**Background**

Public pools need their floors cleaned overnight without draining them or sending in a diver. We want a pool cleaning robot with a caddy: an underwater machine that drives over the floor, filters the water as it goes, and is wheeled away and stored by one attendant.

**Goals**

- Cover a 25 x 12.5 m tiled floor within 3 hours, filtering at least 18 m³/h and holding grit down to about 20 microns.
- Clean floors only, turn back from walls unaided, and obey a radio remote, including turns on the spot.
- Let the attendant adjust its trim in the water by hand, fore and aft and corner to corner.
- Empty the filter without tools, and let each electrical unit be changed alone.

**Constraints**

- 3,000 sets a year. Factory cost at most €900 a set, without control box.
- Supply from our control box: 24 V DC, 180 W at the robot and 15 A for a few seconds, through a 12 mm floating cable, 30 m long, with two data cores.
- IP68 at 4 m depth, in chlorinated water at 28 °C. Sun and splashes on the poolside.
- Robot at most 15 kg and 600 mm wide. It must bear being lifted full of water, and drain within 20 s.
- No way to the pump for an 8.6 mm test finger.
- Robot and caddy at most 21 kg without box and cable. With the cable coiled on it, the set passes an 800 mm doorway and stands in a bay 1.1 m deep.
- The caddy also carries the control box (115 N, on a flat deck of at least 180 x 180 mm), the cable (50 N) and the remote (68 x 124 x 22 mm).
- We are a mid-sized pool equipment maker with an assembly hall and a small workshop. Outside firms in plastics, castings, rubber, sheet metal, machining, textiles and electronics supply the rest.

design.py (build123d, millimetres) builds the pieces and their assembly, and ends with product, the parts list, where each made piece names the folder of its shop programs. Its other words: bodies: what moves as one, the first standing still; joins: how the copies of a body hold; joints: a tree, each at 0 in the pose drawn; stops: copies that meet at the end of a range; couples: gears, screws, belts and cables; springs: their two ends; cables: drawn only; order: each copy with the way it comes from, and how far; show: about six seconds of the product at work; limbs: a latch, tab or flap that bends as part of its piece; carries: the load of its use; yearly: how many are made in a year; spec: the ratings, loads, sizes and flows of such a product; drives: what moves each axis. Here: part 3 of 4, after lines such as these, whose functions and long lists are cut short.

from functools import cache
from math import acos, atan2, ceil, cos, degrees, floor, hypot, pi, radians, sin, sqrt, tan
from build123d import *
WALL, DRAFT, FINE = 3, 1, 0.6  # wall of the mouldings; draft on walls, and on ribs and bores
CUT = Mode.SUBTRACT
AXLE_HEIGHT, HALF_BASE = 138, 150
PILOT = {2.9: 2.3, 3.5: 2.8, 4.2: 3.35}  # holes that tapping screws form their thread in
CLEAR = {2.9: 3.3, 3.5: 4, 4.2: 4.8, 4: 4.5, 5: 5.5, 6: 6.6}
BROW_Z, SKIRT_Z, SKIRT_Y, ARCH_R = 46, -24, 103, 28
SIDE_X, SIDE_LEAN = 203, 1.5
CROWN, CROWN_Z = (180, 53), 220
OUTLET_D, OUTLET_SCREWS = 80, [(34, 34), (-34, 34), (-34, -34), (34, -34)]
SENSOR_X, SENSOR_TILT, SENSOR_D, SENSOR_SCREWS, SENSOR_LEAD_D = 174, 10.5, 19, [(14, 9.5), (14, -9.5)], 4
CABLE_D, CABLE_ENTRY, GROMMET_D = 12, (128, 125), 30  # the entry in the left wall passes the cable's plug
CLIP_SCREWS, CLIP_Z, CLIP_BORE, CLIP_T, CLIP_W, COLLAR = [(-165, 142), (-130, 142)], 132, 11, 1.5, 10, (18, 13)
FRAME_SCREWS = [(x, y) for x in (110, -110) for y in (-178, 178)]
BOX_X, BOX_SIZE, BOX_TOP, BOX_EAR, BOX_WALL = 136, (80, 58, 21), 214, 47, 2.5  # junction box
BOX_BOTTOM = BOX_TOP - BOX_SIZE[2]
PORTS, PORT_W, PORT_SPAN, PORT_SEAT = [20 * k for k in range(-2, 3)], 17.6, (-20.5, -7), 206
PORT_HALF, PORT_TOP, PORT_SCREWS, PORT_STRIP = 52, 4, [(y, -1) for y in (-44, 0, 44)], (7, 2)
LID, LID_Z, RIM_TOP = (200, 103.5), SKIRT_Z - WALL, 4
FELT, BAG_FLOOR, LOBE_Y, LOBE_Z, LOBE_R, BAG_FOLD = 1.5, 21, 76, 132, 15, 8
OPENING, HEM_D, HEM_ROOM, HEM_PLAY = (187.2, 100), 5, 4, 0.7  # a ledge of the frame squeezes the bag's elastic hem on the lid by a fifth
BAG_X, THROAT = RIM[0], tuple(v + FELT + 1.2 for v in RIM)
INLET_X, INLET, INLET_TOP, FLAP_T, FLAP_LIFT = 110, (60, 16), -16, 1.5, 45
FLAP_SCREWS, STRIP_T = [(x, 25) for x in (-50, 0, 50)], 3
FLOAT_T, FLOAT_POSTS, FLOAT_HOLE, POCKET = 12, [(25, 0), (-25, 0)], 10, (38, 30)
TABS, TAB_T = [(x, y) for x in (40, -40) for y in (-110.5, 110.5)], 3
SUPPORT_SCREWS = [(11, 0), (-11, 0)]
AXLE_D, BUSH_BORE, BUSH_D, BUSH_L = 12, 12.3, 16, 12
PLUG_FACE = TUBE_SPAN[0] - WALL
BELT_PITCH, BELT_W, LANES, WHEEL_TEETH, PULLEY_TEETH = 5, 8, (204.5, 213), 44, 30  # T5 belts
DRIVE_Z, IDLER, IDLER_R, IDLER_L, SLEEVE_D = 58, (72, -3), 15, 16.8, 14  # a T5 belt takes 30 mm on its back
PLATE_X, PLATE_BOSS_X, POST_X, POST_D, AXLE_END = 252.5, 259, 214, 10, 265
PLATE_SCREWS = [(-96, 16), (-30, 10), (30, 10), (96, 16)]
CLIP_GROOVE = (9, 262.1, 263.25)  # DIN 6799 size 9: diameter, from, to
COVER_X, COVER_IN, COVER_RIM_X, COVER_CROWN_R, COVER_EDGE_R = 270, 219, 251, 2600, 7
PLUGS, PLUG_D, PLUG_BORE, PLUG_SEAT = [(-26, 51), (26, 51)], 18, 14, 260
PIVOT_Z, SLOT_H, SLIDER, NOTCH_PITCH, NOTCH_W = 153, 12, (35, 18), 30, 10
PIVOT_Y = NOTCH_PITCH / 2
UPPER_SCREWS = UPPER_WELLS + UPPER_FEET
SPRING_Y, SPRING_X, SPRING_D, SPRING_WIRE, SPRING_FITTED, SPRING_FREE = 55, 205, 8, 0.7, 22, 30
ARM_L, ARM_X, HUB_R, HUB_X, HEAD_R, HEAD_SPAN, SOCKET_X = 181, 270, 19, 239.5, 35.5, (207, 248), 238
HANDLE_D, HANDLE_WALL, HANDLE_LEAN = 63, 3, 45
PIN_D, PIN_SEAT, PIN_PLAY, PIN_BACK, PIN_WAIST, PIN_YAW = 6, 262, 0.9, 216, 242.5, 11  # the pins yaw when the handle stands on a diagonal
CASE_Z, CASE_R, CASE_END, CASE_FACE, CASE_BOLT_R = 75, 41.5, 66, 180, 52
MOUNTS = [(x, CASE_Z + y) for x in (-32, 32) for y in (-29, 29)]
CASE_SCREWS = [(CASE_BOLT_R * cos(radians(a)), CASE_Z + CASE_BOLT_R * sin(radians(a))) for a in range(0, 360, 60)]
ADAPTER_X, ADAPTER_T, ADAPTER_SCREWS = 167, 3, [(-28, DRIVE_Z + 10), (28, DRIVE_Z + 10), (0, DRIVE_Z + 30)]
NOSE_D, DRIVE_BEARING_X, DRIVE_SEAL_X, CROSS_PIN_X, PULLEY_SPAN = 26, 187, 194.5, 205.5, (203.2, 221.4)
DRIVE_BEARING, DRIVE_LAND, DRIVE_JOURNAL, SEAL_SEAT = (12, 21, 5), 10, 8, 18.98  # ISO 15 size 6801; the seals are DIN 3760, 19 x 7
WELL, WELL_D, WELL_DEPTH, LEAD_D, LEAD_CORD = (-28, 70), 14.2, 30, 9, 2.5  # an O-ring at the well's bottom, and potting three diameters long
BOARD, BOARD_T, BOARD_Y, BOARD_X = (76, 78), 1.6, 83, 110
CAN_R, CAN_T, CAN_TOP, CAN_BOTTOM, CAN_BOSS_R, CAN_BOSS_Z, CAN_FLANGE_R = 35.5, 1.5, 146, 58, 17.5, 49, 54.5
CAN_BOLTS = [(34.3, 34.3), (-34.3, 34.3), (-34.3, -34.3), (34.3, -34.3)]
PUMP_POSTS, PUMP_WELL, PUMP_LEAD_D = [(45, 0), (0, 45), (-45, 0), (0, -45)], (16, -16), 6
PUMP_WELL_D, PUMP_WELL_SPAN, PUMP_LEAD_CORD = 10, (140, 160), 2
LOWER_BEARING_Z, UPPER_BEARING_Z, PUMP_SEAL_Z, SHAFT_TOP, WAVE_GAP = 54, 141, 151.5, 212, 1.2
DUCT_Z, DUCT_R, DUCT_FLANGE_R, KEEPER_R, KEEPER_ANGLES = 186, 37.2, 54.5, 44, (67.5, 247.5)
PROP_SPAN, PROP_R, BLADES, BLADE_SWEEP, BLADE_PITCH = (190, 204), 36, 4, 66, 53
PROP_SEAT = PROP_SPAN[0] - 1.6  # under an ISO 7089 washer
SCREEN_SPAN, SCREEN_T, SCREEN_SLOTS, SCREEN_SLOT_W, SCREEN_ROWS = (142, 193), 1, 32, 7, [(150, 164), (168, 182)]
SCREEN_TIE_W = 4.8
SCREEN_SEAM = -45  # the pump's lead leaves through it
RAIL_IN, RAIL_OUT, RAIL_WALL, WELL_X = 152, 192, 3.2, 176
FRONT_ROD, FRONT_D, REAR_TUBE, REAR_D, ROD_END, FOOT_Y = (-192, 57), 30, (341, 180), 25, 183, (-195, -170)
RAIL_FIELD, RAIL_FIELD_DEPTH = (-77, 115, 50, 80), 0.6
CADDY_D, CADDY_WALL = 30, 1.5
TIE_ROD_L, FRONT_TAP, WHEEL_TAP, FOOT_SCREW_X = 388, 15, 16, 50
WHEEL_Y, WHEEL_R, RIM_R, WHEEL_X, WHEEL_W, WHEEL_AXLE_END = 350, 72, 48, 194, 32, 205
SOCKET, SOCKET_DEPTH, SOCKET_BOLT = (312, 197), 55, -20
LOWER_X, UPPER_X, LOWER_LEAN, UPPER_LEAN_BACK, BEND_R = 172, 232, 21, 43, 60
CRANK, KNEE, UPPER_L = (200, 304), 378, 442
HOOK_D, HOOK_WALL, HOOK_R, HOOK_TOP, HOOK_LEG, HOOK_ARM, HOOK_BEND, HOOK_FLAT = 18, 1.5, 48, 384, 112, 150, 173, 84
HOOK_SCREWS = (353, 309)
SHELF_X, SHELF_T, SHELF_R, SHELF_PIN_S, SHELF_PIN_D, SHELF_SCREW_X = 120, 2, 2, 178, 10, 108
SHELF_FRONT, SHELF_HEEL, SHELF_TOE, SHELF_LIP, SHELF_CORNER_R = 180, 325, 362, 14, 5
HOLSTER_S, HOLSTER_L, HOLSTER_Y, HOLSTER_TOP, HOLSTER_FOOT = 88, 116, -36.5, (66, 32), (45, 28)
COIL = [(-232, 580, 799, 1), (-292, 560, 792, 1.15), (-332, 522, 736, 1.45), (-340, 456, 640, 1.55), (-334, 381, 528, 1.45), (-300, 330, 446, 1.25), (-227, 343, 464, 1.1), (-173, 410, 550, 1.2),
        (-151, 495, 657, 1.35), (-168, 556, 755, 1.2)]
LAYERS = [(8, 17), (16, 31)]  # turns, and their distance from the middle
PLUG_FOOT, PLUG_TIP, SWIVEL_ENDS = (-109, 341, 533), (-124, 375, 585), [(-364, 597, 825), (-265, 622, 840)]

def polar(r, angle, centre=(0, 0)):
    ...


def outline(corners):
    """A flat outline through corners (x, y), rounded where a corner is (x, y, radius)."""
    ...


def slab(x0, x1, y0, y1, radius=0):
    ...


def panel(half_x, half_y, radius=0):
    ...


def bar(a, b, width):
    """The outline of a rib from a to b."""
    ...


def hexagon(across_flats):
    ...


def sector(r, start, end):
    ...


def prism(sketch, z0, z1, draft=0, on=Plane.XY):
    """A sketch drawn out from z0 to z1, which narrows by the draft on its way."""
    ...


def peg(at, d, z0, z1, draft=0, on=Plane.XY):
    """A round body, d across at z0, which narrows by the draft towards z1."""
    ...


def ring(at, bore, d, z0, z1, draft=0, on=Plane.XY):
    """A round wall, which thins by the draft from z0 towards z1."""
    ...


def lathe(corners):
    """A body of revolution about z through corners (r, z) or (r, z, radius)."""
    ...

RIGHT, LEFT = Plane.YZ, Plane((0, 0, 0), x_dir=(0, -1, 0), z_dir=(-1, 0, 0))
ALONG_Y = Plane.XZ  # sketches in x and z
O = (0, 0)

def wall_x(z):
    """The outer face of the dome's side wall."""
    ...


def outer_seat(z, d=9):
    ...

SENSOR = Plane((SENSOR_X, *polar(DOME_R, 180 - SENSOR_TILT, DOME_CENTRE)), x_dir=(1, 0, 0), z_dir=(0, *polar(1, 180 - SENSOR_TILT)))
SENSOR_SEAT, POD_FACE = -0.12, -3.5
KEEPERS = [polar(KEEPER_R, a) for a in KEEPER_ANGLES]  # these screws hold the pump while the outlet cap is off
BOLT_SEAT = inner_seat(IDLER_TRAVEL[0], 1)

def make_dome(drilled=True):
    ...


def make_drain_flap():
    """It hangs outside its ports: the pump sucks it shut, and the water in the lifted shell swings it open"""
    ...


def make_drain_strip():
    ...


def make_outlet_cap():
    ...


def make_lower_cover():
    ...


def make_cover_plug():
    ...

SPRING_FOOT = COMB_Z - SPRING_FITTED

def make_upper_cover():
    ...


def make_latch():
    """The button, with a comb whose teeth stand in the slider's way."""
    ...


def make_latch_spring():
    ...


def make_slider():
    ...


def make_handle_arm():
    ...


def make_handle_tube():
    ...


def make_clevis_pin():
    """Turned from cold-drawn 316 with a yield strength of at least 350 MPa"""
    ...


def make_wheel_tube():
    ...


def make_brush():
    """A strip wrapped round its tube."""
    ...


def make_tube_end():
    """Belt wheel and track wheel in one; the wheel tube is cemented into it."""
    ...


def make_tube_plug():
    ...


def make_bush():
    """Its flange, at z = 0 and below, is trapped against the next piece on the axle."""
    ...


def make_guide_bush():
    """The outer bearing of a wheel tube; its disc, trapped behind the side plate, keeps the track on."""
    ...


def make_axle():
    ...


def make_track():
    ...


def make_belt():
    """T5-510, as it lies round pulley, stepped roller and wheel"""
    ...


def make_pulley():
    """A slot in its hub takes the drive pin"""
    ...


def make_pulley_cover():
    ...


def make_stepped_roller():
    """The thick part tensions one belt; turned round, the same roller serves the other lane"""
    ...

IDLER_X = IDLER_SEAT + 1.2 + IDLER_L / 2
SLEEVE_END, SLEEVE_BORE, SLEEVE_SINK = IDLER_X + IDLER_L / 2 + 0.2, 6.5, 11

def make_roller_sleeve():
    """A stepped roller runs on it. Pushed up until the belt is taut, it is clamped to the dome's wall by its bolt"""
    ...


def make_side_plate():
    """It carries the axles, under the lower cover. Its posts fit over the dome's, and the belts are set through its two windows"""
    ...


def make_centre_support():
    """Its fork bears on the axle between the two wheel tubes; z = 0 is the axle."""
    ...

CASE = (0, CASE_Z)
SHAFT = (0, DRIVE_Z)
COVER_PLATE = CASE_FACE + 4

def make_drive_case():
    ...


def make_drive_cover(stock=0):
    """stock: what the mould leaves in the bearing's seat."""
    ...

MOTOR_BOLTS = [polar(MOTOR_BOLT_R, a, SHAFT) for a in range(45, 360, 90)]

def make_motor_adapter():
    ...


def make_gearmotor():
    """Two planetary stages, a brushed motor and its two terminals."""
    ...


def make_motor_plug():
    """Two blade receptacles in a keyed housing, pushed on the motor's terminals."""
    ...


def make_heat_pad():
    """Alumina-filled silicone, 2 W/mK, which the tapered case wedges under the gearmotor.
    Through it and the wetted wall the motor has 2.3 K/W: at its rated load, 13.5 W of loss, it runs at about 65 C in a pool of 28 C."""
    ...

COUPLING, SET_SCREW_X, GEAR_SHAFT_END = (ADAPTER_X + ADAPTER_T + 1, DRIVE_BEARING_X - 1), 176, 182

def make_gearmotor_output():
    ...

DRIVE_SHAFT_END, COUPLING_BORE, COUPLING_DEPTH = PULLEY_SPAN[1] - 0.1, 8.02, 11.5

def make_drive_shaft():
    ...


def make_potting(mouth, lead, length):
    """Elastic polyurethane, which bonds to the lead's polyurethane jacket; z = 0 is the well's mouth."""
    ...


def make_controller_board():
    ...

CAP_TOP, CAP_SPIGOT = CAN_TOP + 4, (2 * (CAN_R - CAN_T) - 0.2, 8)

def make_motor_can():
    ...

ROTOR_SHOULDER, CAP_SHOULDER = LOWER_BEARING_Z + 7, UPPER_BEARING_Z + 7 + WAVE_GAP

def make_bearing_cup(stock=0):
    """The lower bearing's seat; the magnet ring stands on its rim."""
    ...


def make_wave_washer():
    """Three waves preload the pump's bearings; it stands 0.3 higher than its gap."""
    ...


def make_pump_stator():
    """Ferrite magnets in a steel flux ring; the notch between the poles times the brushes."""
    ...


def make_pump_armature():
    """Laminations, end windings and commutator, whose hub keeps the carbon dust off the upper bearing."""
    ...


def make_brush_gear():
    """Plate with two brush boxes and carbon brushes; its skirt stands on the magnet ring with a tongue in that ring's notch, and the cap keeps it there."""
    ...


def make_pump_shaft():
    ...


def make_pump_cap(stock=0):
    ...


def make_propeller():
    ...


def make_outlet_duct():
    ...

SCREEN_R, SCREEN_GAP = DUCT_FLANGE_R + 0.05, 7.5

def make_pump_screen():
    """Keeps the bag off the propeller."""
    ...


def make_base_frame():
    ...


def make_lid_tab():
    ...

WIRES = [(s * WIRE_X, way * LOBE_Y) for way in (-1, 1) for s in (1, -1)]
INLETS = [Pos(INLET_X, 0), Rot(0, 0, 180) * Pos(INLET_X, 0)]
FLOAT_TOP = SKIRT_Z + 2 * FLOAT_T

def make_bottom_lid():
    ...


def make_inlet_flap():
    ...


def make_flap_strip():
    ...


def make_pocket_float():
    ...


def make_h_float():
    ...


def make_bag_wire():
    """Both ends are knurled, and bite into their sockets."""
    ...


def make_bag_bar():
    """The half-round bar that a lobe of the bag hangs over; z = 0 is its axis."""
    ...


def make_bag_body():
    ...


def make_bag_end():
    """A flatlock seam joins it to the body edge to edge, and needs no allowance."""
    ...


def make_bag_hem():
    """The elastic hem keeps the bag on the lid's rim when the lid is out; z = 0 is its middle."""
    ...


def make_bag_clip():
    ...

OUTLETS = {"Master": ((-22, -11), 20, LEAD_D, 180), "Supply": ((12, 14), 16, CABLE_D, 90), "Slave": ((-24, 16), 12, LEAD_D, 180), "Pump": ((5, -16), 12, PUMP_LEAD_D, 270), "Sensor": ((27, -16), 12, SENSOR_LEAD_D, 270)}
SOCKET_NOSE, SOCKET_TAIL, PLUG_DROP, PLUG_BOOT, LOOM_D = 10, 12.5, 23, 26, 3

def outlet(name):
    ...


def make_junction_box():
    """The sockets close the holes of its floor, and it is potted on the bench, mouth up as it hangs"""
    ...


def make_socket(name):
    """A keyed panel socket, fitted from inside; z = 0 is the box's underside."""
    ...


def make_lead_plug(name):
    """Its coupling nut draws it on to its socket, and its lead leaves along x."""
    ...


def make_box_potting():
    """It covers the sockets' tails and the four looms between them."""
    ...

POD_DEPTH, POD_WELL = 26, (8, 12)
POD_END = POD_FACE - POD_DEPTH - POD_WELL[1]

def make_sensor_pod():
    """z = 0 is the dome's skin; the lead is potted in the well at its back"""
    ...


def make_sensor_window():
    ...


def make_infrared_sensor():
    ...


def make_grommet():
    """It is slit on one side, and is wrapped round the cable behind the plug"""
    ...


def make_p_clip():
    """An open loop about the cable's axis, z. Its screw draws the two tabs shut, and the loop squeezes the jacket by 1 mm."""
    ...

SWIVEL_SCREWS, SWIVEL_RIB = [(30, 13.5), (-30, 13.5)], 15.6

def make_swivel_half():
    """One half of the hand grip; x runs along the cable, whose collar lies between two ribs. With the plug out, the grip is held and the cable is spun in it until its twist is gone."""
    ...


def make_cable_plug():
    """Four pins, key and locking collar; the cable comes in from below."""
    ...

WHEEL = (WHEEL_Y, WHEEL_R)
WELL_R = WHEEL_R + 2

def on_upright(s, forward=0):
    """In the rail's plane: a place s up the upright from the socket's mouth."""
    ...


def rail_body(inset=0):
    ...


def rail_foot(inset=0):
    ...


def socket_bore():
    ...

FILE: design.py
@cache
def make_right_rail():
    inner = RAIL_OUT - RAIL_WALL + 1
    with BuildPart() as rail:
        add([rail_body(), rail_foot()])
        add([rail_body(RAIL_WALL), rail_foot(2.6)], mode=CUT)
        add(prism(slab(*RAIL_FIELD, 2), RAIL_OUT, RAIL_OUT - RAIL_FIELD_DEPTH), mode=CUT)
        # ribs, the channel for the upright and the seats of the cross rods
        ribs = [bar((y, 0), (y, 220), 2.2) for y in (-130, -70, -10, 50, 110, 165, 220)] + [bar((FRONT_ROD[0] + 15.5, FRONT_ROD[1]), (WHEEL_Y - 8, WHEEL_R), 2.2), bar((WHEEL_Y, 0), (WHEEL_Y, WHEEL_R - 8), 2.2)]
        ribs += [bar(polar(8, a, WHEEL), polar(WELL_R + 1.5, a, WHEEL), 2.2) for a in (0, 129)]  # to the rear edge, and toward the upright's foot
        ribs += [bar(on_upright(8, f), on_upright(-SOCKET_DEPTH - 2, f), 2.8) for f in (CADDY_D / 2 + 1.4, -CADDY_D / 2 - 1.4)]
        ribs += [bar(on_upright(-SOCKET_DEPTH - 1.37, 26), on_upright(-SOCKET_DEPTH - 1.37, -45), 2.8)]
        for rib in ribs:
            add(prism(rib, inner, RAIL_IN + 2, FINE).intersect(rail_body(RAIL_WALL / 2)).solids())
        add(peg(on_upright(SOCKET_BOLT), 14, inner, LOWER_X + CADDY_D / 2))
        add([ring(FRONT_ROD, FRONT_D + 0.1, FRONT_D + 5.2, RAIL_OUT - 2.5, RAIL_IN + 8, FINE), ring(REAR_TUBE, 17, REAR_D - 2 * CADDY_WALL - 0.15, ROD_END + 1, ROD_END - 15, FINE)])
        add(peg(WHEEL, AXLE_D + 7, WELL_X - 1, RAIL_IN, FINE))
        add(socket_bore(), mode=CUT)
        add([peg(at, CLEAR[6], ROD_END - 1, RAIL_OUT) for at in (FRONT_ROD, REAR_TUBE)] + [peg(WHEEL, AXLE_D + 0.35, RAIL_IN, WELL_X, FINE)], mode=CUT)
        add([peg(on_upright(SOCKET_BOLT), CLEAR[5], 180, RAIL_OUT), peg(on_upright(SOCKET_BOLT), 11.2, RAIL_OUT, RAIL_OUT - 2.9, 45)], mode=CUT)
    return rail.part


def make_left_rail():
    with BuildPart() as rail:
        add(mirror(make_right_rail(), Plane.YZ, mode=Mode.PRIVATE))
    return rail.part


def tapped_bar(d, half, thread, depth):
    """A round bar along z, tapped at both ends."""
    core = thread - {6: 1, 8: 1.2}[thread]
    end = [(d / 2, half - 0.8), (d / 2 - 0.8, half), (thread / 2, half), (thread / 2, half - depth), (core / 2, half - depth), (core / 2, half - depth - 4), (0, half - depth - 4 - 0.3 * core)]
    return lathe([(r, -z) for r, z in end[::-1]] + end)


def make_front_rod():
    """The caddy's weighted front rod. It keeps the caddy standing when only the cable hangs on it."""
    with BuildPart() as rod:
        add(tapped_bar(FRONT_D, ROD_END, 6, FRONT_TAP))
    return rod.part


def make_wheel_axle():
    with BuildPart() as axle:
        add(tapped_bar(AXLE_D, WHEEL_AXLE_END, 8, WHEEL_TAP))
    return axle.part


def make_rear_tube():
    with BuildPart() as tube:
        add(ring(O, REAR_D - 2 * CADDY_WALL, REAR_D, -ROD_END, ROD_END))
        add([peg((0, s * FOOT_SCREW_X), PILOT[3.5], -REAR_D, 0, on=ALONG_Y) for s in (1, -1)], mode=CUT)  # two sheet-metal screws keep the shelf's foot from sliding
    return tube.part


HUB_BOSS = (WELL_X + 2.8 - WHEEL_X, WHEEL_AXLE_END - 0.4 - WHEEL_X)


@cache
def make_wheel_hub():
    half = WHEEL_W / 2 - 0.5
    with BuildPart() as hub:
        rim = [(RIM_R + 3, 1.4), (RIM_R, 1.6), (RIM_R - 0.2, half), (RIM_R - 2.6, half), (RIM_R - 3, 1.5)]
        boss = [(9.4, 1.5), (9.2, HUB_BOSS[1]), (AXLE_D / 2 + 0.15, HUB_BOSS[1]), (AXLE_D / 2 + 0.42, HUB_BOSS[0]), (9.3, HUB_BOSS[0]), (9.5, -1.5)]
        add(lathe(rim + boss + [(r, -z) for r, z in rim[::-1]]))
        with PolarLocations(0, 6, 20):
            add([prism(bar((8, 0), (RIM_R - 2, 0), 2.4), s, s * 8, DRAFT) for s in (1, -1)])
    return hub.part


@cache
def make_tyre():
    half, blocks = WHEEL_W / 2, 30
    with BuildPart() as tyre:
        side = [(RIM_R + 3, 1.6), (RIM_R - 0.1, 1.6), (RIM_R - 0.3, half - 1), (RIM_R + 1, half), (WHEEL_R - 1, half, 9), (WHEEL_R, 0)]
        add(lathe(side + [(r, -z, *more) for r, z, *more in side[-2::-1]]))
        add(ring(O, 2 * RIM_R + 12, 2 * WHEEL_R - 17, -half - 1, half - 7, 2), mode=CUT)  # cored from the inner side
        for s in (1, -1):
            with PolarLocations(0, blocks, 6 * (s > 0)):
                add(prism(outline([(WHEEL_R - 3, -1.6), (WHEEL_R + 2, -2.6), (WHEEL_R + 2, 2.6), (WHEEL_R - 3, 1.6)]), s * 2.5, s * 20), mode=CUT)
    return tyre.part


KNEE_TURN = UPPER_LEAN_BACK - LOWER_LEAN
HANDLE_SIDE = [(LOWER_X, 0, -SOCKET_DEPTH), (LOWER_X, 0, CRANK[0]), (UPPER_X, 0, CRANK[1]), (UPPER_X, 0, KNEE), (UPPER_X, *polar(UPPER_L, 90 - KNEE_TURN, (0, KNEE)))]
HANDLE_CORNERS = HANDLE_SIDE + [(-x, y, z) for x, y, z in HANDLE_SIDE[::-1]]
UPPER_FRAME = Pos(0, 0, KNEE) * Rot(-KNEE_TURN, 0, 0)


def handle_holes():
    """(mouth, direction, diameter, depth) of each hole in the U-handle."""
    holes = []
    for s in (1, -1):
        holes += [((s * (LOWER_X + CADDY_D / 2), 0, SOCKET_BOLT), (-s, 0, 0), CLEAR[5], CADDY_D + 2), ((s * (LOWER_X - CADDY_D / 2), 0, SHELF_PIN_S), (s, 0, 0), SHELF_PIN_D + 0.2, 8)]
        for z in HOOK_SCREWS:
            plane = Plane(UPPER_FRAME * Pos(s * UPPER_X, -CADDY_D / 2, z))
            holes.append((tuple(plane.origin), tuple(plane.y_dir), CLEAR[5], CADDY_D + 2))
    return holes


@cache
def make_caddy_handle():
    with BuildPart() as handle:
        with BuildLine():
            FilletPolyline(*HANDLE_CORNERS, radius=BEND_R)
        with BuildSketch(Plane(HANDLE_CORNERS[0])):
            Circle(CADDY_D / 2)
            Circle(CADDY_D / 2 - CADDY_WALL, mode=CUT)
        sweep()
        add([peg(O, d, -1, depth, on=Plane(at, z_dir=way)) for at, way, d, depth in handle_holes()], mode=CUT)
    return handle.part


HOOK_TIP = Plane((0, *polar(HOOK_ARM, 270 - HOOK_BEND, polar(HOOK_R, -HOOK_BEND, (-HOOK_R, -HOOK_LEG)))), x_dir=(1, 0, 0), z_dir=(0, *polar(1, 270 - HOOK_BEND)))
HOOK_FLAT_W = pi * (HOOK_D - HOOK_WALL) / 2 + HOOK_WALL


@cache
def make_cable_hook():
    """The origin is the top of its fixed leg, which is pressed flat against the upright."""
    round_from, back = -HOOK_FLAT - 1.2 * HOOK_D, HOOK_D / 2 - HOOK_WALL
    centre = (-HOOK_R, -HOOK_LEG)
    with BuildPart() as hook:
        with BuildLine(Plane.YZ):
            Line((0, round_from), (0, -HOOK_LEG))
            bow = ThreePointArc((0, -HOOK_LEG), polar(HOOK_R, -90, centre), polar(HOOK_R, -HOOK_BEND, centre))
            Line(bow @ 1, (HOOK_TIP.origin.Y, HOOK_TIP.origin.Z))
        with BuildSketch(Plane.XY.offset(round_from)):
            Circle(HOOK_D / 2)
            Circle(back, mode=CUT)
        sweep()
        with BuildSketch(Plane.XY.offset(-HOOK_FLAT)):
            with Locations((0, back)):
                SlotOverall(HOOK_FLAT_W, 2 * HOOK_WALL)
        extrude(amount=HOOK_FLAT)
        for less, mode in ((0, Mode.ADD), (HOOK_WALL, CUT)):
            ends = [Pos(0, back, -HOOK_FLAT) * outline([(s * (HOOK_FLAT_W / 2 - less), t * (HOOK_WALL - 0.95 * less), 0.98 * (HOOK_WALL - 0.95 * less)) for s, t in ((1, 1), (-1, 1), (-1, -1), (1, -1))]),
                    Pos(0, 0, round_from) * panel(HOOK_D / 2 - less, HOOK_D / 2 - less, HOOK_D / 2 - less - 0.02)]
            add(Solid.make_loft([end.faces()[0].outer_wire() for end in ends], True), mode=mode)
        add([peg((0, z - HOOK_TOP), CLEAR[5], -12, 12, on=ALONG_Y) for z in HOOK_SCREWS], mode=CUT)
    return hook.part


def make_hook_cap():
    with BuildPart() as cap:
        add(lathe([(0, 5), (HOOK_D / 2 + 0.5, 5, 3), (HOOK_D / 2 + 0.5, 0), (HOOK_D / 2 - HOOK_WALL, 0), (HOOK_D / 2 - HOOK_WALL, -10), (6.5, -11), (0, -11)]))
    return cap.part


SHELF_PIN = on_upright(SHELF_PIN_S)
SHELF_Z, SHELF_FOOT_Z = SHELF_PIN[1] + SHELF_PIN_D / 2 - 1, REAR_TUBE[1] + REAR_D / 2
SHELF_BACK = SHELF_PIN[0] + 14
# the middle of the sheet, from the lip behind the pins to the lip behind the rear tube
SHELF_LINE = [(SHELF_BACK, SHELF_Z - SHELF_LIP), (SHELF_BACK, SHELF_Z + SHELF_T / 2), (SHELF_FRONT, SHELF_Z + SHELF_T / 2), (SHELF_HEEL, SHELF_FOOT_Z + SHELF_T / 2), (SHELF_TOE, SHELF_FOOT_Z + SHELF_T / 2), (SHELF_TOE, SHELF_FOOT_Z - SHELF_LIP + 2)]


def make_shelf():
    with BuildPart() as shelf:
        with BuildSketch(Plane.YZ):
            with BuildLine():
                FilletPolyline(*SHELF_LINE, radius=SHELF_R + SHELF_T / 2)
            trace(line_width=SHELF_T)
        extrude(amount=SHELF_X, both=True)
        tips = [shelf.edges().filter_by(Axis.Y).sort_by_distance((s * SHELF_X, *end))[0] for s in (1, -1) for end in (SHELF_LINE[0], SHELF_LINE[-1])]
        fillet(tips, SHELF_CORNER_R)
        add([peg((s * SHELF_SCREW_X, SHELF_PIN[0]), CLEAR[4], SHELF_Z - 1, SHELF_Z + 4) for s in (1, -1)], mode=CUT)
        add([peg((s * FOOT_SCREW_X, REAR_TUBE[0]), CLEAR[4], SHELF_FOOT_Z - 1, SHELF_FOOT_Z + 4) for s in (1, -1)], mode=CUT)
    return shelf.part


SHELF_PIN_SPAN = (SHELF_SCREW_X - 14, LOWER_X + 12.4)  # it reaches the far wall of the upright


def make_shelf_pin():
    """Along z; its flat, at +y, bears under the shelf."""
    with BuildPart() as pin:
        add(peg(O, SHELF_PIN_D, *SHELF_PIN_SPAN))
        chamfer(pin.edges().filter_by(GeomType.CIRCLE), 0.8)
        add(prism(slab(-6, 6, SHELF_PIN_D / 2 - 1, 6), SHELF_PIN_SPAN[0], SHELF_X + 1), mode=CUT)
        add(peg((0, SHELF_SCREW_X), 4, -6, 6, on=ALONG_Y), mode=CUT)
    return pin.part


def taper(top, foot, z0, z1, radius, y=HOLSTER_Y):
    """A body that narrows from size top at z0 to size foot at z1."""
    return Solid.make_loft([(Pos(0, y, z) * panel(w / 2, d / 2, radius)).faces()[0].outer_wire() for (w, d), z in ((top, z0), (foot, z1))], True)


def holster_body(inset=0, past=0):
    shrink = [(a - b) / HOLSTER_L * past for a, b in zip(HOLSTER_TOP, HOLSTER_FOOT)]
    return taper([v - 2 * inset + s for v, s in zip(HOLSTER_TOP, shrink)], [v - 2 * inset for v in HOLSTER_FOOT], past, -HOLSTER_L + inset, 3.2 - inset)


PLUG_CLIP, PLUG_CLIP_D = (HOLSTER_TOP[0] / 2 + 19, HOLSTER_Y + 14), 26
SADDLE_H, SADDLE_GAP, SADDLE_SCREWS, REMOTE_FOOT = 20, 0.5, [(22, -10), (-22, -10)], -72


def saddle_section(way):
    """Half a collar round the upright, with its two ears."""
    with BuildSketch() as flat:
        Circle(CADDY_D / 2 + WALL)
        add(panel(28, SADDLE_GAP + 3.5, 1))
        Circle(CADDY_D / 2, mode=CUT)
        add(slab(-40, 40, *sorted((way * SADDLE_GAP, -way * 40))), mode=CUT)
    return flat.sketch


def holster_notch():
    """The thumb's way to the remote control."""
    return prism(outline([(-17, 1), (-10, -31, 5), (10, -31, 5), (17, 1)]), -HOLSTER_Y + 5, -HOLSTER_Y + 20, on=ALONG_Y)


@cache
def make_holster(drilled=True):
    """z runs up the upright; the side clip takes the cable's plug."""
    with BuildPart() as holster:
        add(holster_body())
        add([prism(saddle_section(-1), 0, -SADDLE_H, FINE), peg(PLUG_CLIP, PLUG_CLIP_D + 6, 0, -24, FINE)])
        add(prism(slab(HOLSTER_TOP[0] / 2 - 3, PLUG_CLIP[0] - 14, PLUG_CLIP[1] - 6, PLUG_CLIP[1] - 3), 0, -22, FINE))
        add([prism(slab(x - 3, x + 3, HOLSTER_Y + 14, -3), 0, -SADDLE_H, FINE) for x, _ in SADDLE_SCREWS])
        add([peg(PLUG_CLIP, PLUG_CLIP_D + 0.3, 0, -24, FINE), prism(Pos(*PLUG_CLIP) * sector(PLUG_CLIP_D / 2 + 4.5, 10, 95), 0, -24, FINE)], mode=CUT)
        add(holster_body(2.4, 1), mode=CUT)
        add([prism(slab(*sorted((s * 16, s * 28)), HOLSTER_Y - 1.2, HOLSTER_Y + 1.2), -HOLSTER_L + 1, REMOTE_FOOT, FINE).intersect(holster_body(1)).solid() for s in (1, -1)])
        add(prism(slab(-15, 15, HOLSTER_Y - 7, HOLSTER_Y + 7, 2), -HOLSTER_L - 1, -HOLSTER_L + 4), mode=CUT)
        add(holster_notch(), mode=CUT)
        if drilled:
            add([peg(at, PILOT[2.9], 0, 12, on=ALONG_Y) for at in SADDLE_SCREWS], mode=CUT)
    return holster.part


def make_holster_clamp():
    """z runs away from the upright's axis"""
    with BuildPart() as clamp:
        add(prism(saddle_section(1), -SADDLE_H / 2, SADDLE_H / 2, on=ALONG_Y))
        add(prism(panel(27.9, SADDLE_H / 2, 2), SADDLE_GAP, 20, DRAFT), mode=Mode.INTERSECT)
        add([peg((x, 0), CLEAR[2.9], 0, 6) for x, _ in SADDLE_SCREWS], mode=CUT)
    return clamp.part


def make_remote():
    with BuildPart() as remote:
        with BuildSketch(Plane.XZ) as face:
            add(outline([(-23.4, REMOTE_FOOT, 3), (23.4, REMOTE_FOOT, 3), (34, 52, 27), (-34, 52, 27)]))
        extrude(amount=10.5, both=True)
        fillet(remote.edges().group_by(Axis.Y)[0] + remote.edges().group_by(Axis.Y)[-1], 2.8)
        with BuildSketch(Plane.XZ.offset(-2)):  # the seam between its two shells
            add(slab(-40, 40, REMOTE_FOOT - 5, 60))
            offset(face.sketch_local, -0.5, mode=CUT)
        extrude(amount=0.4, both=True, mode=CUT)
        keys = [(0, 14), (-14, -4), (0, -4), (14, -4), (-8, -21), (8, -21)]
        add([peg(at, 10, 10, 11.4, on=ALONG_Y) for at in keys])
    return remote.part


# ---------------------------------------------------------------- standard parts

def make_pan_screw(d, length, tapping=True):
    """Pan head with a cross recess: a tapping screw, or ISO 7045."""
    head, high = (round(1.9 * d, 1), round(0.83 * d, 1)) if tapping else {4: (8, 3.1), 5: (9.5, 3.7), 6: (12, 4.6)}[d]
    tip = [(d / 2, -length + 0.8 * d), (0.1 * d, -length)] if tapping else [(d / 2, -length + 0.5), (d / 2 - 0.5, -length)]
    with BuildPart() as screw:
        add(lathe([(0, high), (0.32 * head, high), (head / 2, high / 2), (head / 2, 0), (d / 2, 0), *tip, (0, -length)]))
        add([prism(panel(0.26 * head, 0.1 * d), high, high / 2), prism(panel(0.1 * d, 0.26 * head), high, high / 2)], mode=CUT)
    return screw.part


def make_socket_screw(d, length, sunk=False):
    """ISO 4762, or ISO 10642 if sunk."""
    head = [(0, 0), (1.12 * d, 0), (d / 2, -0.62 * d)] if sunk else [(0, d), (0.8 * d, d), (0.875 * d, 0.9 * d), (0.875 * d, 0), (d / 2, 0)]
    with BuildPart() as screw:
        add(lathe([*head, (d / 2, -length + 0.5), (d / 2 - 0.5, -length), (0, -length)]))
        add(prism(hexagon(3), head[0][1], head[0][1] - 2), mode=CUT)
    return screw.part


def make_sunk_screw():
    """ISO 7050, 2.9 x 13."""
    with BuildPart() as screw:
        add(lathe([(0, 0), (2.75, 0), (2.75, -0.4), (1.45, -1.7), (1.45, -10.7), (0.3, -13), (0, -13)]))
        add([prism(panel(1.4, 0.3), 0, -1), prism(panel(0.3, 1.4), 0, -1)], mode=CUT)
    return screw.part


def make_set_screw():
    with BuildPart() as screw:
        add(lathe([(0, 0), (2, 0), (2, -4.5), (1.5, -5), (0, -5)]))
        add(prism(hexagon(2), 0, -1.6), mode=CUT)
    return screw.part


def make_hex_bolt():
    with BuildPart() as bolt:
        add(prism(hexagon(13), 0, 5.3))
        add(lathe([(0, 5.3), (6.5, 5.3), (7.6, 4.5), (7.6, 0.8), (6.5, 0), (0, 0)]), mode=Mode.INTERSECT)
        add(lathe([(0, 0), (4, 0), (4, -15.4), (3.4, -16), (0, -16)]))
    return bolt.part


def make_carriage_bolt():
    """DIN 603, M6 x 35."""
    with BuildPart() as bolt:
        add(lathe([(0, 3.3), (4, 3.3, 10), (8, 0.6), (8, 0), (3, 0), (3, -34.5), (2.5, -35), (0, -35)]))
        add(prism(panel(3.1, 3.1, 0.5), 0, -4))
    return bolt.part


def make_lock_nut(d):
    flats, high, whole = {4: (7, 3.2, 5), 5: (8, 4.7, 6.2), 6: (10, 5.2, 7)}[d]
    with BuildPart() as nut:
        add([prism(hexagon(flats), 0, high), peg(O, flats - 0.5, high, whole, 16)])
        add(peg(O, d, 0, whole), mode=CUT)
    return nut.part


def make_dome_nut():
    with BuildPart() as nut:
        add([prism(hexagon(10), 0, 4.8), lathe([(0, 4.8), (4.75, 4.8), (4.75, 12, 4.6), (0, 12)])])
        add(peg(O, 6, 0, 7.2), mode=CUT)
    return nut.part


def make_round(bore, d, high):
    """A washer, a bearing's ring, a pin or a threaded rod."""
    with BuildPart() as part:
        add(ring(O, bore, d, 0, high) if bore else peg(O, d, 0, high))
    return part.part


def make_tie_rod():
    with BuildPart() as rod:
        add(peg(O, 6, 0, -TIE_ROD_L))
    return rod.part


def make_e_clip(groove, d, thick):
    with BuildPart() as clip:
        with BuildSketch():
            Circle(d / 2)
            Circle(groove / 2, mode=CUT)
            add(outline([(0, -0.42 * groove), (0.4 * groove, -0.42 * groove), (d, -0.6 * groove), (d, 0.6 * groove), (0.4 * groove, 0.42 * groove), (0, 0.42 * groove)]), mode=CUT)
        extrude(amount=thick)
    return clip.part


def make_o_ring(bore, cord=2.5):
    with BuildPart() as seal:
        Torus((bore + cord) / 2, cord / 2)
    return seal.part


def make_lip_seal(bore):
    """Twin lips; 19 x 7 outside."""
    r = bore / 2
    with BuildPart() as seal:
        add(lathe([(r, 0), (9.5, 0), (9.5, 7), (8, 7), (8, 1.8), (r + 2.2, 1.8), (r + 2.2, 6), (r + 1, 6), (r, 5), (r, 4.4), (r + 1, 2.6), (r, 0.8)]))
    return seal.part


# ---------------------------------------------------------------- where the pieces go

SIDES = (1, -1)
FLIP = Rot(0, 180, 0)
ROBOT = Pos(0, 0, AXLE_HEIGHT)
FLANKS = [ROBOT * RIGHT.location, ROBOT * LEFT.location]
CORNERS = [flank * Pos(way * s * HALF_BASE) for flank, s in zip(FLANKS, SIDES) for way in (-1, 1)]  # right front and rear, left front and rear
PIVOTS = [flank * Pos(s * PIVOT_Y, PIVOT_Z) for flank, s in zip(FLANKS, SIDES)]
GRIP = polar(ARM_L, 90 - HANDLE_LEAN, (PIVOT_Y, PIVOT_Z))
SHAFTS = [flank * Pos(*SHAFT) for flank in FLANKS]
IDLERS = [flank * Pos(s * IDLER[0], IDLER[1]) for flank in FLANKS for s in SIDES]
DRAIN_SEATS = [flank * Pos(0, 0, PORT_SEAT) for flank in FLANKS]
EYE = ROBOT * SENSOR.location
JUNCTION = ROBOT * Pos(BOX_X, 0)

FLAPS = [ROBOT * place * Pos(0, 0, INLET_TOP) for place in INLETS]
LOBES = [ROBOT * Pos(0, way * LOBE_Y, LOBE_Z) for way in (-1, 1)]
HANDLE = Pos(0, *SOCKET) * Rot(-LOWER_LEAN, 0, 0)
HOOKS = [HANDLE * UPPER_FRAME * Pos(s * UPPER_X, -(CADDY_D + HOOK_D) / 2, HOOK_TOP) for s in SIDES]
HOLSTER = HANDLE * UPPER_FRAME * Pos(UPPER_X, 0, HOLSTER_S)
CLAMP = HOLSTER * Pos(0, 0, -SADDLE_H / 2) * Rot(-90, 0, 0)
HOLSTER_TAPER = degrees(atan2((HOLSTER_TOP[1] - HOLSTER_FOOT[1]) / 2, HOLSTER_L - 2.4))
REMOTE_BACK = HOLSTER_TOP[1] / 2 - 2.4 - 10.5


def across(at, x, s):
    """On the caddy's right (1) or left (-1) side, at (y, z) and x from the middle, facing outward."""
    return Pos(s * x, *at) * Rot(0, s * 90, 0)


def spot(place, *at):
    """The point at, of a place."""
    return [round(v, 2) for v in (place * Pos(*at)).position]


def way_of(place, *along):
    """The direction along, of a place."""
    return [round(v, 4) for v in (place * Pos(*along)).position - place.position]


SWIVEL = Plane((Vector(SWIVEL_ENDS[0]) + Vector(SWIVEL_ENDS[1])) / 2, x_dir=Vector(SWIVEL_ENDS[1]) - Vector(SWIVEL_ENDS[0]),
               z_dir=(Vector(SWIVEL_ENDS[1]) - Vector(SWIVEL_ENDS[0])).cross(Vector(0, 0.3, 1))).location
SWIVEL_HALVES = [SWIVEL, SWIVEL * FLIP]
# Two collars are moulded on the floating cable: one takes its pull to the first clip in the dome, the other keeps the swivel in its place
COLLARS = [FLANKS[0] * Pos(*CABLE_ENTRY, CLIP_SCREWS[0][0] + CLIP_W / 2), SWIVEL * RIGHT.location * Pos(0, 0, (SWIVEL_RIB - COLLAR[1]) / 2)]
PLUG = Plane(PLUG_FOOT, z_dir=Vector(PLUG_TIP) - Vector(PLUG_FOOT)).location
COIL_NORMAL = Vector(0, -0.82, 0.57)


def on_coil(k, r=0, angle=0):
    """A point r from the bundle's middle at station k; angle 0 lies outward and 90 toward the front."""
    before, here, after = (COIL[(k + n) % len(COIL)] for n in (-1, 0, 1))
    along = (Vector(after[:3]) - Vector(before[:3])).normalized()
    outward = along.cross(COIL_NORMAL).normalized()
    u, v = polar(r * here[3], angle)
    return Vector(here[:3]) + outward * u + outward.cross(along) * v


def coil_points():
    """The turns of the cable from the plug's end on: each layer shifts by one place a turn."""
    points = []
    for turns, r in LAYERS:
        for k in range(turns * len(COIL)):
            turn = k / len(COIL)
            wander = sin(2.4 * turn + 1.3 * k) * (COIL[(k + 7) % len(COIL)][3] - 1)
            points.append(on_coil(k + 7, r + 14 * wander, 90 + 360 * turn / turns + 25 * wander))
    return [[round(v, 1) for v in p] for p in points]


if __name__ == "__main__":
    screw_42, screw_35, screw_29 = make_pan_screw(4.2, 13), make_pan_screw(3.5, 13), make_pan_screw(2.9, 9.5)
    nut_4, nut_5, thrust_washer, large_washer, bush = make_lock_nut(4), make_lock_nut(5), make_round(13, 24, 2.5), make_round(6.4, 18, 1.6), make_bush()
    hook_holes = [hook * Pos(0, HOOK_D / 2, z - HOOK_TOP) * Rot(90, 0, 0) for hook in HOOKS for z in HOOK_SCREWS]
    assembly = Compound(children=[
        ROBOT * make_dome(),  # Dome-1
        ROBOT * Pos(0, 0, CROWN_Z) * make_outlet_cap(),  # Outlet cap-1
        *[ROBOT * Pos(*at, CROWN_Z + 6) * make_pan_screw(3.5, 19) for at in OUTLET_SCREWS],  # Outlet screw
        *[ROBOT * Pos(*at, CROWN_Z) * make_sunk_screw() for at in KEEPERS],  # Keeper screw
        *[seat * make_drain_flap() for seat in DRAIN_SEATS],  # Drain flap
        *[seat * Pos(0, 0, FLAP_T) * make_drain_strip() for seat in DRAIN_SEATS],  # Drain strip
        *[seat * Pos(*at, FLAP_T + PORT_STRIP[1]) * screw_29 for seat in DRAIN_SEATS for at in PORT_SCREWS],  # Drain screw
        *[flank * make_upper_cover() for flank in FLANKS],  # Upper cover
        *[flank * Pos(*at, POST_X + WALL) * screw_42 for flank in FLANKS for at in UPPER_SCREWS],  # Upper cover screw
        *[flank * make_latch() for flank in FLANKS],  # Latch
        *[flank * Pos(s * SPRING_Y, SPRING_FOOT, SPRING_X) * Rot(-90, 0, 0) * make_latch_spring() for flank in FLANKS for s in SIDES],  # Latch spring
        *[pivot * make_slider() for pivot in PIVOTS],  # Slider
        *[pivot * Rot(0, 0, -s * HANDLE_LEAN) * make_handle_arm() for pivot, s in zip(PIVOTS, SIDES)],  # Handle arm
        FLANKS[0] * Pos(*GRIP) * make_handle_tube(),  # Handle tube-1
        *[pivot * Pos(0, 0, PIN_SEAT + PIN_PLAY) * make_clevis_pin() for pivot in PIVOTS],  # Clevis pin
        *[pivot * Pos(0, 0, PIN_BACK - 1.6) * make_round(6.4, 12, 1.6) for pivot in PIVOTS],  # Pin washer
        *[pivot * Pos(0, 0, PIN_BACK - 2.42) * make_e_clip(5, 11, 0.7) for pivot in PIVOTS],  # Pin clip
        *[flank * make_lower_cover() for flank in FLANKS],  # Lower cover
        *[flank * Pos(*at, PLUG_SEAT) * screw_42 for flank in FLANKS for at in PLUGS],  # Lower cover screw
        *[flank * Pos(*at, COVER_X - 0.8) * make_cover_plug() for flank in FLANKS for at in PLUGS],  # Cover plug
        *[flank * make_side_plate() for flank in FLANKS],  # Side plate
        *[flank * Pos(*at, POST_X + WALL) * screw_42 for flank in FLANKS for at in PLATE_SCREWS],  # Plate screw
        *[corner * Pos(0, 0, PLATE_X) * bush for corner in CORNERS],  # Plate bush
        *[corner * make_axle() for corner in CORNERS[:2]],  # Axle
        *[corner * Pos(0, 0, PLATE_BOSS_X) * thrust_washer for corner in CORNERS],  # Thrust washer
        *[corner * Pos(0, 0, CLIP_GROOVE[1]) * Rot(0, 0, 90) * make_e_clip(9, 18.5, 1.1) for corner in CORNERS],  # Axle clip
        *[ROBOT * Pos(0, way * HALF_BASE) * make_centre_support() for way in (-1, 1)],  # Centre support
        *[ROBOT * Pos(x, way * HALF_BASE, BROW_Z - WALL) * FLIP * screw_35 for way in (-1, 1) for x, _ in SUPPORT_SCREWS],  # Support screw
        *[corner * make_wheel_tube() for corner in CORNERS],  # Wheel tube
        *[corner * make_brush() for corner in CORNERS],  # Brush
        *[corner * make_tube_end() for corner in CORNERS],  # Tube end
        *[corner * make_tube_plug() for corner in CORNERS],  # Tube plug
        *[corner * Pos(0, 0, PLUG_FACE + 1.5) * bush for corner in CORNERS],  # Tube bush
        *[corner * make_guide_bush() for corner in CORNERS],  # Guide bush
        *[flank * make_track() for flank in FLANKS],  # Track
        *[flank * Pos(0, 0, lane + BELT_W / 2) * turn * make_belt() for flank in FLANKS for lane, turn in zip(LANES[::-1], (Pos(), FLIP))],  # Belt
        *[idler * Pos(0, 0, IDLER_X) * turn * make_stepped_roller() for idler, turn in zip(IDLERS, (FLIP, Pos()) * 2)],  # Stepped roller
        *[idler * make_roller_sleeve() for idler in IDLERS],  # Roller sleeve
        *[idler * Pos(0, 0, BOLT_SEAT) * FLIP * make_carriage_bolt() for idler in IDLERS],  # Roller bolt
        *[idler * Pos(0, 0, SLEEVE_END) * large_washer for idler in IDLERS],  # Roller washer
        *[idler * Pos(0, 0, SLEEVE_END + 1.6) * make_lock_nut(6) for idler in IDLERS],  # Roller nut
        *[shaft * make_pulley() for shaft in SHAFTS],  # Pulley
        *[shaft * make_pulley_cover() for shaft in SHAFTS],  # Pulley cover
        *[shaft * Pos(0, 0, PULLEY_SPAN[1] + 1.6) * make_pan_screw(4, 8, False) for shaft in SHAFTS],  # Pulley screw
        *[shaft * Pos(-10, 0, CROSS_PIN_X) * Rot(0, 90, 0) * make_round(0, 3, 20) for shaft in SHAFTS],  # Drive pin
        *[shaft * make_drive_shaft() for shaft in SHAFTS],  # Drive shaft
        *[shaft * Pos(0, 8, SET_SCREW_X) * Rot(-90, 0, 0) * make_set_screw() for shaft in SHAFTS],  # Set screw
        *[shaft * Pos(0, 0, DRIVE_BEARING_X) * make_round(DRIVE_BEARING[0], 14.9, DRIVE_BEARING[2]) for shaft in SHAFTS],  # Drive bearing inner
        *[shaft * Pos(0, 0, DRIVE_BEARING_X) * make_round(15, *DRIVE_BEARING[1:]) for shaft in SHAFTS],  # Drive bearing outer
        *[shaft * Pos(0, 0, DRIVE_SEAL_X) * make_lip_seal(DRIVE_LAND) for shaft in SHAFTS],  # Drive seal
        *[shaft * make_gearmotor_output() for shaft in SHAFTS],  # Gearmotor output
        *[flank * make_gearmotor() for flank in FLANKS],  # Gearmotor
        *[flank * make_motor_plug() for flank in FLANKS],  # Motor plug
        *[ROBOT * Rot(0, 0, turn) * make_heat_pad() for turn in (0, 180)],  # Heat pad
        *[flank * make_motor_adapter() for flank in FLANKS],  # Motor adapter
        *[flank * Pos(*at, ADAPTER_X + ADAPTER_T) * make_socket_screw(4, 10) for flank in FLANKS for at in MOTOR_BOLTS],  # Motor screw
        *[flank * Pos(*at, ADAPTER_X) * FLIP * screw_35 for flank in FLANKS for at in ADAPTER_SCREWS],  # Adapter screw
        *[flank * make_drive_cover() for flank in FLANKS],  # Drive cover
        *[flank * Pos(*CASE, CASE_FACE + 0.95) * make_o_ring(86) for flank in FLANKS],  # Case O-ring
        *[flank * make_drive_case() for flank in FLANKS],  # Drive case
        *[flank * Pos(*at, COVER_PLATE) * screw_35 for flank in FLANKS for at in CASE_SCREWS],  # Case screw
        *[flank * Pos(*WELL, CASE_END + WELL_DEPTH - LEAD_CORD / 2) * make_o_ring(LEAD_D, LEAD_CORD) for flank in FLANKS],  # Lead O-ring
        *[flank * Pos(*WELL, CASE_END) * make_potting(WELL_D, LEAD_D, WELL_DEPTH - LEAD_CORD) for flank in FLANKS],  # Lead potting
        *[flank * Pos(*at, outer_seat(at[1])) * screw_42 for flank in FLANKS for at in MOUNTS],  # Drive screw
        ROBOT * Pos(BOARD_X, 0, BOARD_Y) * Rot(0, 0, 180) * make_controller_board(),  # Controller board-1
        ROBOT * make_motor_can(),  # Motor can-1
        ROBOT * make_bearing_cup(),  # Bearing cup-1
        ROBOT * Pos(0, 0, CAP_SHOULDER - WAVE_GAP / 2) * make_wave_washer(),  # Wave washer-1
        ROBOT * make_pump_stator(),  # Pump stator-1
        ROBOT * make_pump_armature(),  # Pump armature-1
        ROBOT * make_brush_gear(),  # Brush gear-1
        ROBOT * make_pump_shaft(),  # Pump shaft-1
        *[ROBOT * Pos(0, 0, z) * make_round(8, 12.5, 7) for z in (LOWER_BEARING_Z, UPPER_BEARING_Z)],  # Pump bearing inner
        *[ROBOT * Pos(0, 0, z) * make_round(12.6, 22, 7) for z in (LOWER_BEARING_Z, UPPER_BEARING_Z)],  # Pump bearing outer
        ROBOT * make_pump_cap(),  # Pump cap-1
        ROBOT * Pos(0, 0, PUMP_SEAL_Z) * make_lip_seal(8),  # Pump seal-1
        ROBOT * Pos(0, 0, CAN_TOP + 0.95) * make_o_ring(80),  # Can O-ring-1
        ROBOT * Pos(*PUMP_WELL, PUMP_WELL_SPAN[0] + PUMP_LEAD_CORD / 2) * make_o_ring(PUMP_LEAD_D, PUMP_LEAD_CORD),  # Pump lead O-ring-1
        ROBOT * Pos(*PUMP_WELL, PUMP_WELL_SPAN[1]) * FLIP * make_potting(PUMP_WELL_D, PUMP_LEAD_D, PUMP_WELL_SPAN[1] - PUMP_WELL_SPAN[0] - PUMP_LEAD_CORD),  # Pump potting-1
        *[ROBOT * Pos(*at, CAP_TOP) * make_pan_screw(4, 12, False) for at in CAN_BOLTS],  # Can screw
        *[ROBOT * Pos(*at, CAN_TOP - CAN_T) * FLIP * nut_4 for at in CAN_BOLTS],  # Can nut
        ROBOT * Pos(0, 0, PROP_SEAT) * make_round(6.4, 12, 1.6),  # Propeller washer-1
        ROBOT * make_propeller(),  # Propeller-1
        ROBOT * Pos(0, 0, PROP_SPAN[1]) * nut_5,  # Propeller nut-1
        ROBOT * make_outlet_duct(),  # Outlet duct-1
        *[ROBOT * Pos(*at, DUCT_Z + WALL) * screw_42 for at in PUMP_POSTS],  # Duct screw
        ROBOT * Rot(0, 0, SCREEN_SEAM) * make_pump_screen(),  # Pump screen-1
        *[ROBOT * Pos(0, 0, z) * make_round(2 * (SCREEN_R + SCREEN_T), 2 * (SCREEN_R + SCREEN_T + 1), SCREEN_TIE_W) for z in (CAN_TOP - 2.6, DUCT_Z - 0.2 - SCREEN_TIE_W)],  # Screen tie
        ROBOT * make_base_frame(),  # Base frame-1
        *[ROBOT * Pos(*at, BROW_Z) * FLIP * screw_42 for at in FRAME_SCREWS],  # Frame screw
        *[ROBOT * Pos(*at, LID_Z) * Rot(0, 0, 180 * (at[1] > 0)) * make_lid_tab() for at in TABS],  # Lid tab
        *[ROBOT * Pos(*at, LID_Z - TAB_T) * FLIP * make_pan_screw(4, 16, False) for at in TABS],  # Tab screw
        *[ROBOT * Pos(*at, LID_Z + 4) * Rot(0, 0, 90) * nut_4 for at in TABS],  # Tab nut
        ROBOT * make_bottom_lid(),  # Bottom lid-1
        *[place * make_inlet_flap() for place in FLAPS],  # Inlet flap
        *[place * Pos(0, 0, FLAP_T) * make_flap_strip() for place in FLAPS],  # Flap strip
        *[place * Pos(*at, FLAP_T + STRIP_T) * screw_35 for place in FLAPS for at in FLAP_SCREWS],  # Flap screw
        ROBOT * Pos(0, 0, SKIRT_Z) * make_pocket_float(),  # Pocket float-1
        ROBOT * Pos(0, 0, SKIRT_Z + FLOAT_T) * make_h_float(),  # H float-1
        *[ROBOT * Pos(*at, FLOAT_TOP - 0.5) * make_round(4.3, 20, 1.2) for at in FLOAT_POSTS],  # Float washer
        *[ROBOT * Pos(*at, FLOAT_TOP + 0.7) * screw_42 for at in FLOAT_POSTS],  # Float screw
        *[ROBOT * Pos(*at) * make_bag_wire() for at in WIRES],  # Bag wire
        *[lobe * make_bag_bar() for lobe in LOBES],  # Bag bar
        ROBOT * make_bag_body(),  # Filter bag-1
        *[flank * Pos(0, 0, BAG_X) * make_bag_end() for flank in FLANKS],  # Bag end
        ROBOT * Pos(0, 0, SKIRT_Z + HEM_ROOM / 2) * make_bag_hem(),  # Bag hem-1
        *[lobe * RIGHT.location * make_bag_clip() for lobe in LOBES],  # Bag clip
        JUNCTION * make_junction_box(),  # Junction box-1
        JUNCTION * outlet("Master") * make_socket("Master"),  # Master socket-1
        JUNCTION * outlet("Supply") * make_socket("Supply"),  # Supply socket-1
        JUNCTION * outlet("Slave") * make_socket("Slave"),  # Slave socket-1
        JUNCTION * outlet("Pump") * make_socket("Pump"),  # Pump socket-1
        JUNCTION * outlet("Sensor") * make_socket("Sensor"),  # Sensor socket-1
        JUNCTION * outlet("Master") * make_lead_plug("Master"),  # Master plug-1
        JUNCTION * outlet("Supply") * make_lead_plug("Supply"),  # Supply plug-1
        JUNCTION * outlet("Slave") * make_lead_plug("Slave"),  # Slave plug-1
        JUNCTION * outlet("Pump") * make_lead_plug("Pump"),  # Pump plug-1
        JUNCTION * outlet("Sensor") * make_lead_plug("Sensor"),  # Sensor plug-1
        JUNCTION * make_box_potting(),  # Box potting-1
        *[JUNCTION * Pos(s * BOX_EAR, 0, BOX_BOTTOM) * FLIP * screw_35 for s in SIDES],  # Box screw
        EYE * make_sensor_pod(),  # Sensor pod-1
        EYE * make_infrared_sensor(),  # Infrared sensor-1
        EYE * make_sensor_window(),  # Sensor window-1
        EYE * Pos(0, 0, POD_END) * make_potting(POD_WELL[0], SENSOR_LEAD_D, POD_WELL[1]),  # Sensor potting-1
        *[EYE * Pos(*at, SENSOR_SEAT) * screw_29 for at in SENSOR_SCREWS],  # Sensor screw
        FLANKS[1] * Pos(-CABLE_ENTRY[0], CABLE_ENTRY[1], wall_x(CABLE_ENTRY[1])) * Rot(-SIDE_LEAN, 0, 0) * make_grommet(),  # Grommet-1
        *[FLANKS[0] * Pos(*CABLE_ENTRY, x) * make_p_clip() for x, _ in CLIP_SCREWS],  # P-clip
        *[ROBOT * Pos(*at, CLIP_Z - 2 * CLIP_T - 0.1) * FLIP * screw_35 for at in CLIP_SCREWS],  # Clip screw
        *[place * make_round(CABLE_D, *COLLAR) for place in COLLARS],  # Cable collar
        RIGHT.location * make_right_rail(),  # Right rail-1
        LEFT.location * make_left_rail(),  # Left rail-1
        across(FRONT_ROD, 0, 1) * make_front_rod(),  # Front rod-1
        *[across(at, ROD_END + RAIL_WALL, s) * large_washer for at in (FRONT_ROD, REAR_TUBE) for s in SIDES],  # Rail washer
        *[across(FRONT_ROD, ROD_END + RAIL_WALL + 1.6, s) * make_pan_screw(6, 16, False) for s in SIDES],  # Rod screw
        RIGHT.location * Pos(*REAR_TUBE) * make_rear_tube(),  # Rear tube-1
        across(REAR_TUBE, TIE_ROD_L / 2, 1) * make_tie_rod(),  # Tie rod-1
        *[across(REAR_TUBE, ROD_END + RAIL_WALL + 1.6, s) * make_dome_nut() for s in SIDES],  # Dome nut
        across(WHEEL, 0, 1) * make_wheel_axle(),  # Wheel axle-1
        *[across(WHEEL, WELL_X, s) * thrust_washer for s in SIDES],  # Wheel spacer
        *[across(WHEEL, WHEEL_X, s) * make_wheel_hub() for s in SIDES],  # Wheel hub
        *[across(WHEEL, WHEEL_X, s) * make_tyre() for s in SIDES],  # Tyre
        *[across(WHEEL, WHEEL_AXLE_END, s) * make_round(8.4, 24, 2) for s in SIDES],  # Wheel washer
        *[across(WHEEL, WHEEL_AXLE_END + 2, s) * make_hex_bolt() for s in SIDES],  # Wheel bolt
        HANDLE * make_caddy_handle(),  # Caddy handle-1
        *[across(on_upright(SOCKET_BOLT), RAIL_OUT, s) * make_socket_screw(5, 45, True) for s in SIDES],  # Socket screw
        *[across(on_upright(SOCKET_BOLT), LOWER_X - CADDY_D / 2, s) * FLIP * nut_5 for s in SIDES],  # Socket nut
        *[hook * make_cable_hook() for hook in HOOKS],  # Cable hook
        *[hook * HOOK_TIP.location * make_hook_cap() for hook in HOOKS],  # Hook cap
        *[hole * Pos(0, 0, 2 * HOOK_WALL) * make_pan_screw(5, 40, False) for hole in hook_holes],  # Hook screw
        *[hole * Pos(0, 0, -CADDY_D) * FLIP * nut_5 for hole in hook_holes],  # Hook nut
        make_shelf(),  # Shelf-1
        *[side * Pos(s * SHELF_PIN[0], SHELF_PIN[1]) * make_shelf_pin() for side, s in ((RIGHT.location, 1), (LEFT.location, -1))],  # Shelf pin
        *[Pos(s * SHELF_SCREW_X, SHELF_PIN[0], SHELF_Z + SHELF_T) * make_pan_screw(4, 10, False) for s in SIDES],  # Shelf screw
        *[Pos(s * FOOT_SCREW_X, REAR_TUBE[0], SHELF_FOOT_Z + SHELF_T) * make_pan_screw(3.5, 9.5) for s in SIDES],  # Foot screw
        HOLSTER * make_holster(),  # Holster-1
        CLAMP * make_holster_clamp(),  # Holster clamp-1
        *[CLAMP * Pos(x, 0, SADDLE_GAP + 3.5) * make_pan_screw(2.9, 13) for x, _ in SADDLE_SCREWS],  # Holster screw
        HOLSTER * Pos(0, HOLSTER_Y + REMOTE_BACK) * Rot(-HOLSTER_TAPER, 0, 0) * make_remote(),  # Remote control-1
        *[half * make_swivel_half() for half in SWIVEL_HALVES],  # Swivel half
        *[half * Pos(*SWIVEL_SCREWS[0], 2.5) * screw_29 for half in SWIVEL_HALVES],  # Swivel screw
        PLUG * make_cable_plug(),  # Cable plug-1
    ])


# ---------------------------------------------------------------- product

BLUE, PALE_BLUE, YELLOW, NAVY, WHITE, BLACK = "#3f9fd8 plastic", "#74b6e6 plastic", "#f7df12 plastic", "#1c2857 plastic", "white plastic", "black plastic"
STAINLESS, SILVER, SLATE = "stainless steel 316", "aluminium", "#33364a plastic"


def made(name, material, finish, folder=None, **more):
    return {name: {"folder": folder or name.lower().replace(" ", "_"), "material": material, "finish": finish, **more}}


def bought(what, *names, **more):
    return {name: {"bought": what, **more} for name in names}


def fixing(what, *names):
    return bought(what, *names, material=STAINLESS, finish=STAINLESS)


def tapped(d, pitch, a, b, male=False):
    return {"male": male, "d": d, "pitch": pitch, "from": list(a), "to": list(b)}


def both_ends(d, pitch, half, depth):
    return [tapped(d, pitch, (0, 0, s * half), (0, 0, s * (half - depth))) for s in SIDES]


GEARMOTOR = "DC gear motor 42 mm, 24 V 30 W, 49:1, shaft 8 x 15"
PUMP_MOTOR = "frameless brushed motor 24 V 110 W, 2800 rpm"
RESIN = dict(material="TPU", finish=BLACK)
POLES_OF = {"Master": "6 poles of 20 A and 5 of 2 A", "Supply": "2 poles of 20 A and 2 of 2 A", "Slave": "2 poles of 16 A", "Pump": "2 poles of 16 A", "Sensor": "3 poles of 4 A"}


def connector(name):
    d = OUTLETS[name][1]
    thread = (d, 1, (0, 0, -2), (0, 0, -SOCKET_NOSE))
    return {**bought(f"keyed panel socket M{d}, {POLES_OF[name]}, IP68", f"{name} socket", material="PA6", finish=BLACK, grams=d // 2, threads=[tapped(*thread, True)]),
            **bought(f"keyed right-angle plug M{d}, {POLES_OF[name]}, IP68, moulded on its lead", f"{name} plug", material="PA6", finish=BLACK, grams=d, threads=[tapped(*thread)])}


PIECES = {
    **made("Dome", "ASA", BLUE), **made("Outlet cap", "ASA", YELLOW), **made("Upper cover", "ASA", YELLOW), **made("Lower cover", "ASA", YELLOW), **made("Cover plug", "TPE", BLUE),
    **made("Latch", "acetal (POM)", YELLOW), **made("Latch spring", "stainless steel 304", "stainless steel 304"), **made("Slider", "acetal (POM)", YELLOW),
    **made("Handle arm", "ASA", BLUE), **made("Handle tube", "PVC", PALE_BLUE), **made("Clevis pin", STAINLESS, STAINLESS),
    **made("Side plate", "PP", BLUE), **made("Plate bush", "PA6", WHITE, "bush"), **made("Tube bush", "PA6", WHITE, "bush"), **made("Guide bush", "acetal (POM)", "#b9c2cc plastic"),
    **made("Axle", STAINLESS, STAINLESS), **made("Centre support", "acetal (POM)", BLUE), **made("Wheel tube", "PVC", BLUE), **made("Brush", "foam", "#eef3fa plastic"),
    **made("Tube end", "ABS", BLUE), **made("Tube plug", "ABS", BLUE), **made("Track", "TPU", BLUE), **made("Stepped roller", "acetal (POM)", WHITE),
    **made("Roller sleeve", STAINLESS, STAINLESS), **made("Drain flap", "rubber EPDM", "black rubber"), **made("Drain strip", "acetal (POM)", WHITE), **made("Heat pad", "silicone", "grey rubber"),
    **made("Pulley", "acetal (POM)", WHITE), **made("Pulley cover", "acetal (POM)", WHITE),
    **made("Drive shaft", STAINLESS, STAINLESS, threads=[tapped(4, 0.7, (0, 0, DRIVE_SHAFT_END), (0, 0, DRIVE_SHAFT_END - 9)), tapped(4, 0.7, (0, 8, SET_SCREW_X), (0, 4, SET_SCREW_X))]),
    **made("Motor adapter", "stainless steel 304", "stainless steel 304"), **made("Drive cover", "PBT-GF30", BLACK), **made("Drive case", "PBT-GF30", BLACK), **made("Controller board", "FR4", "green plastic"),
    **made("Motor can", STAINLESS, STAINLESS), **made("Bearing cup", "PBT-GF30", BLACK), **made("Pump shaft", STAINLESS, STAINLESS), **made("Pump cap", "PBT-GF30", BLACK),
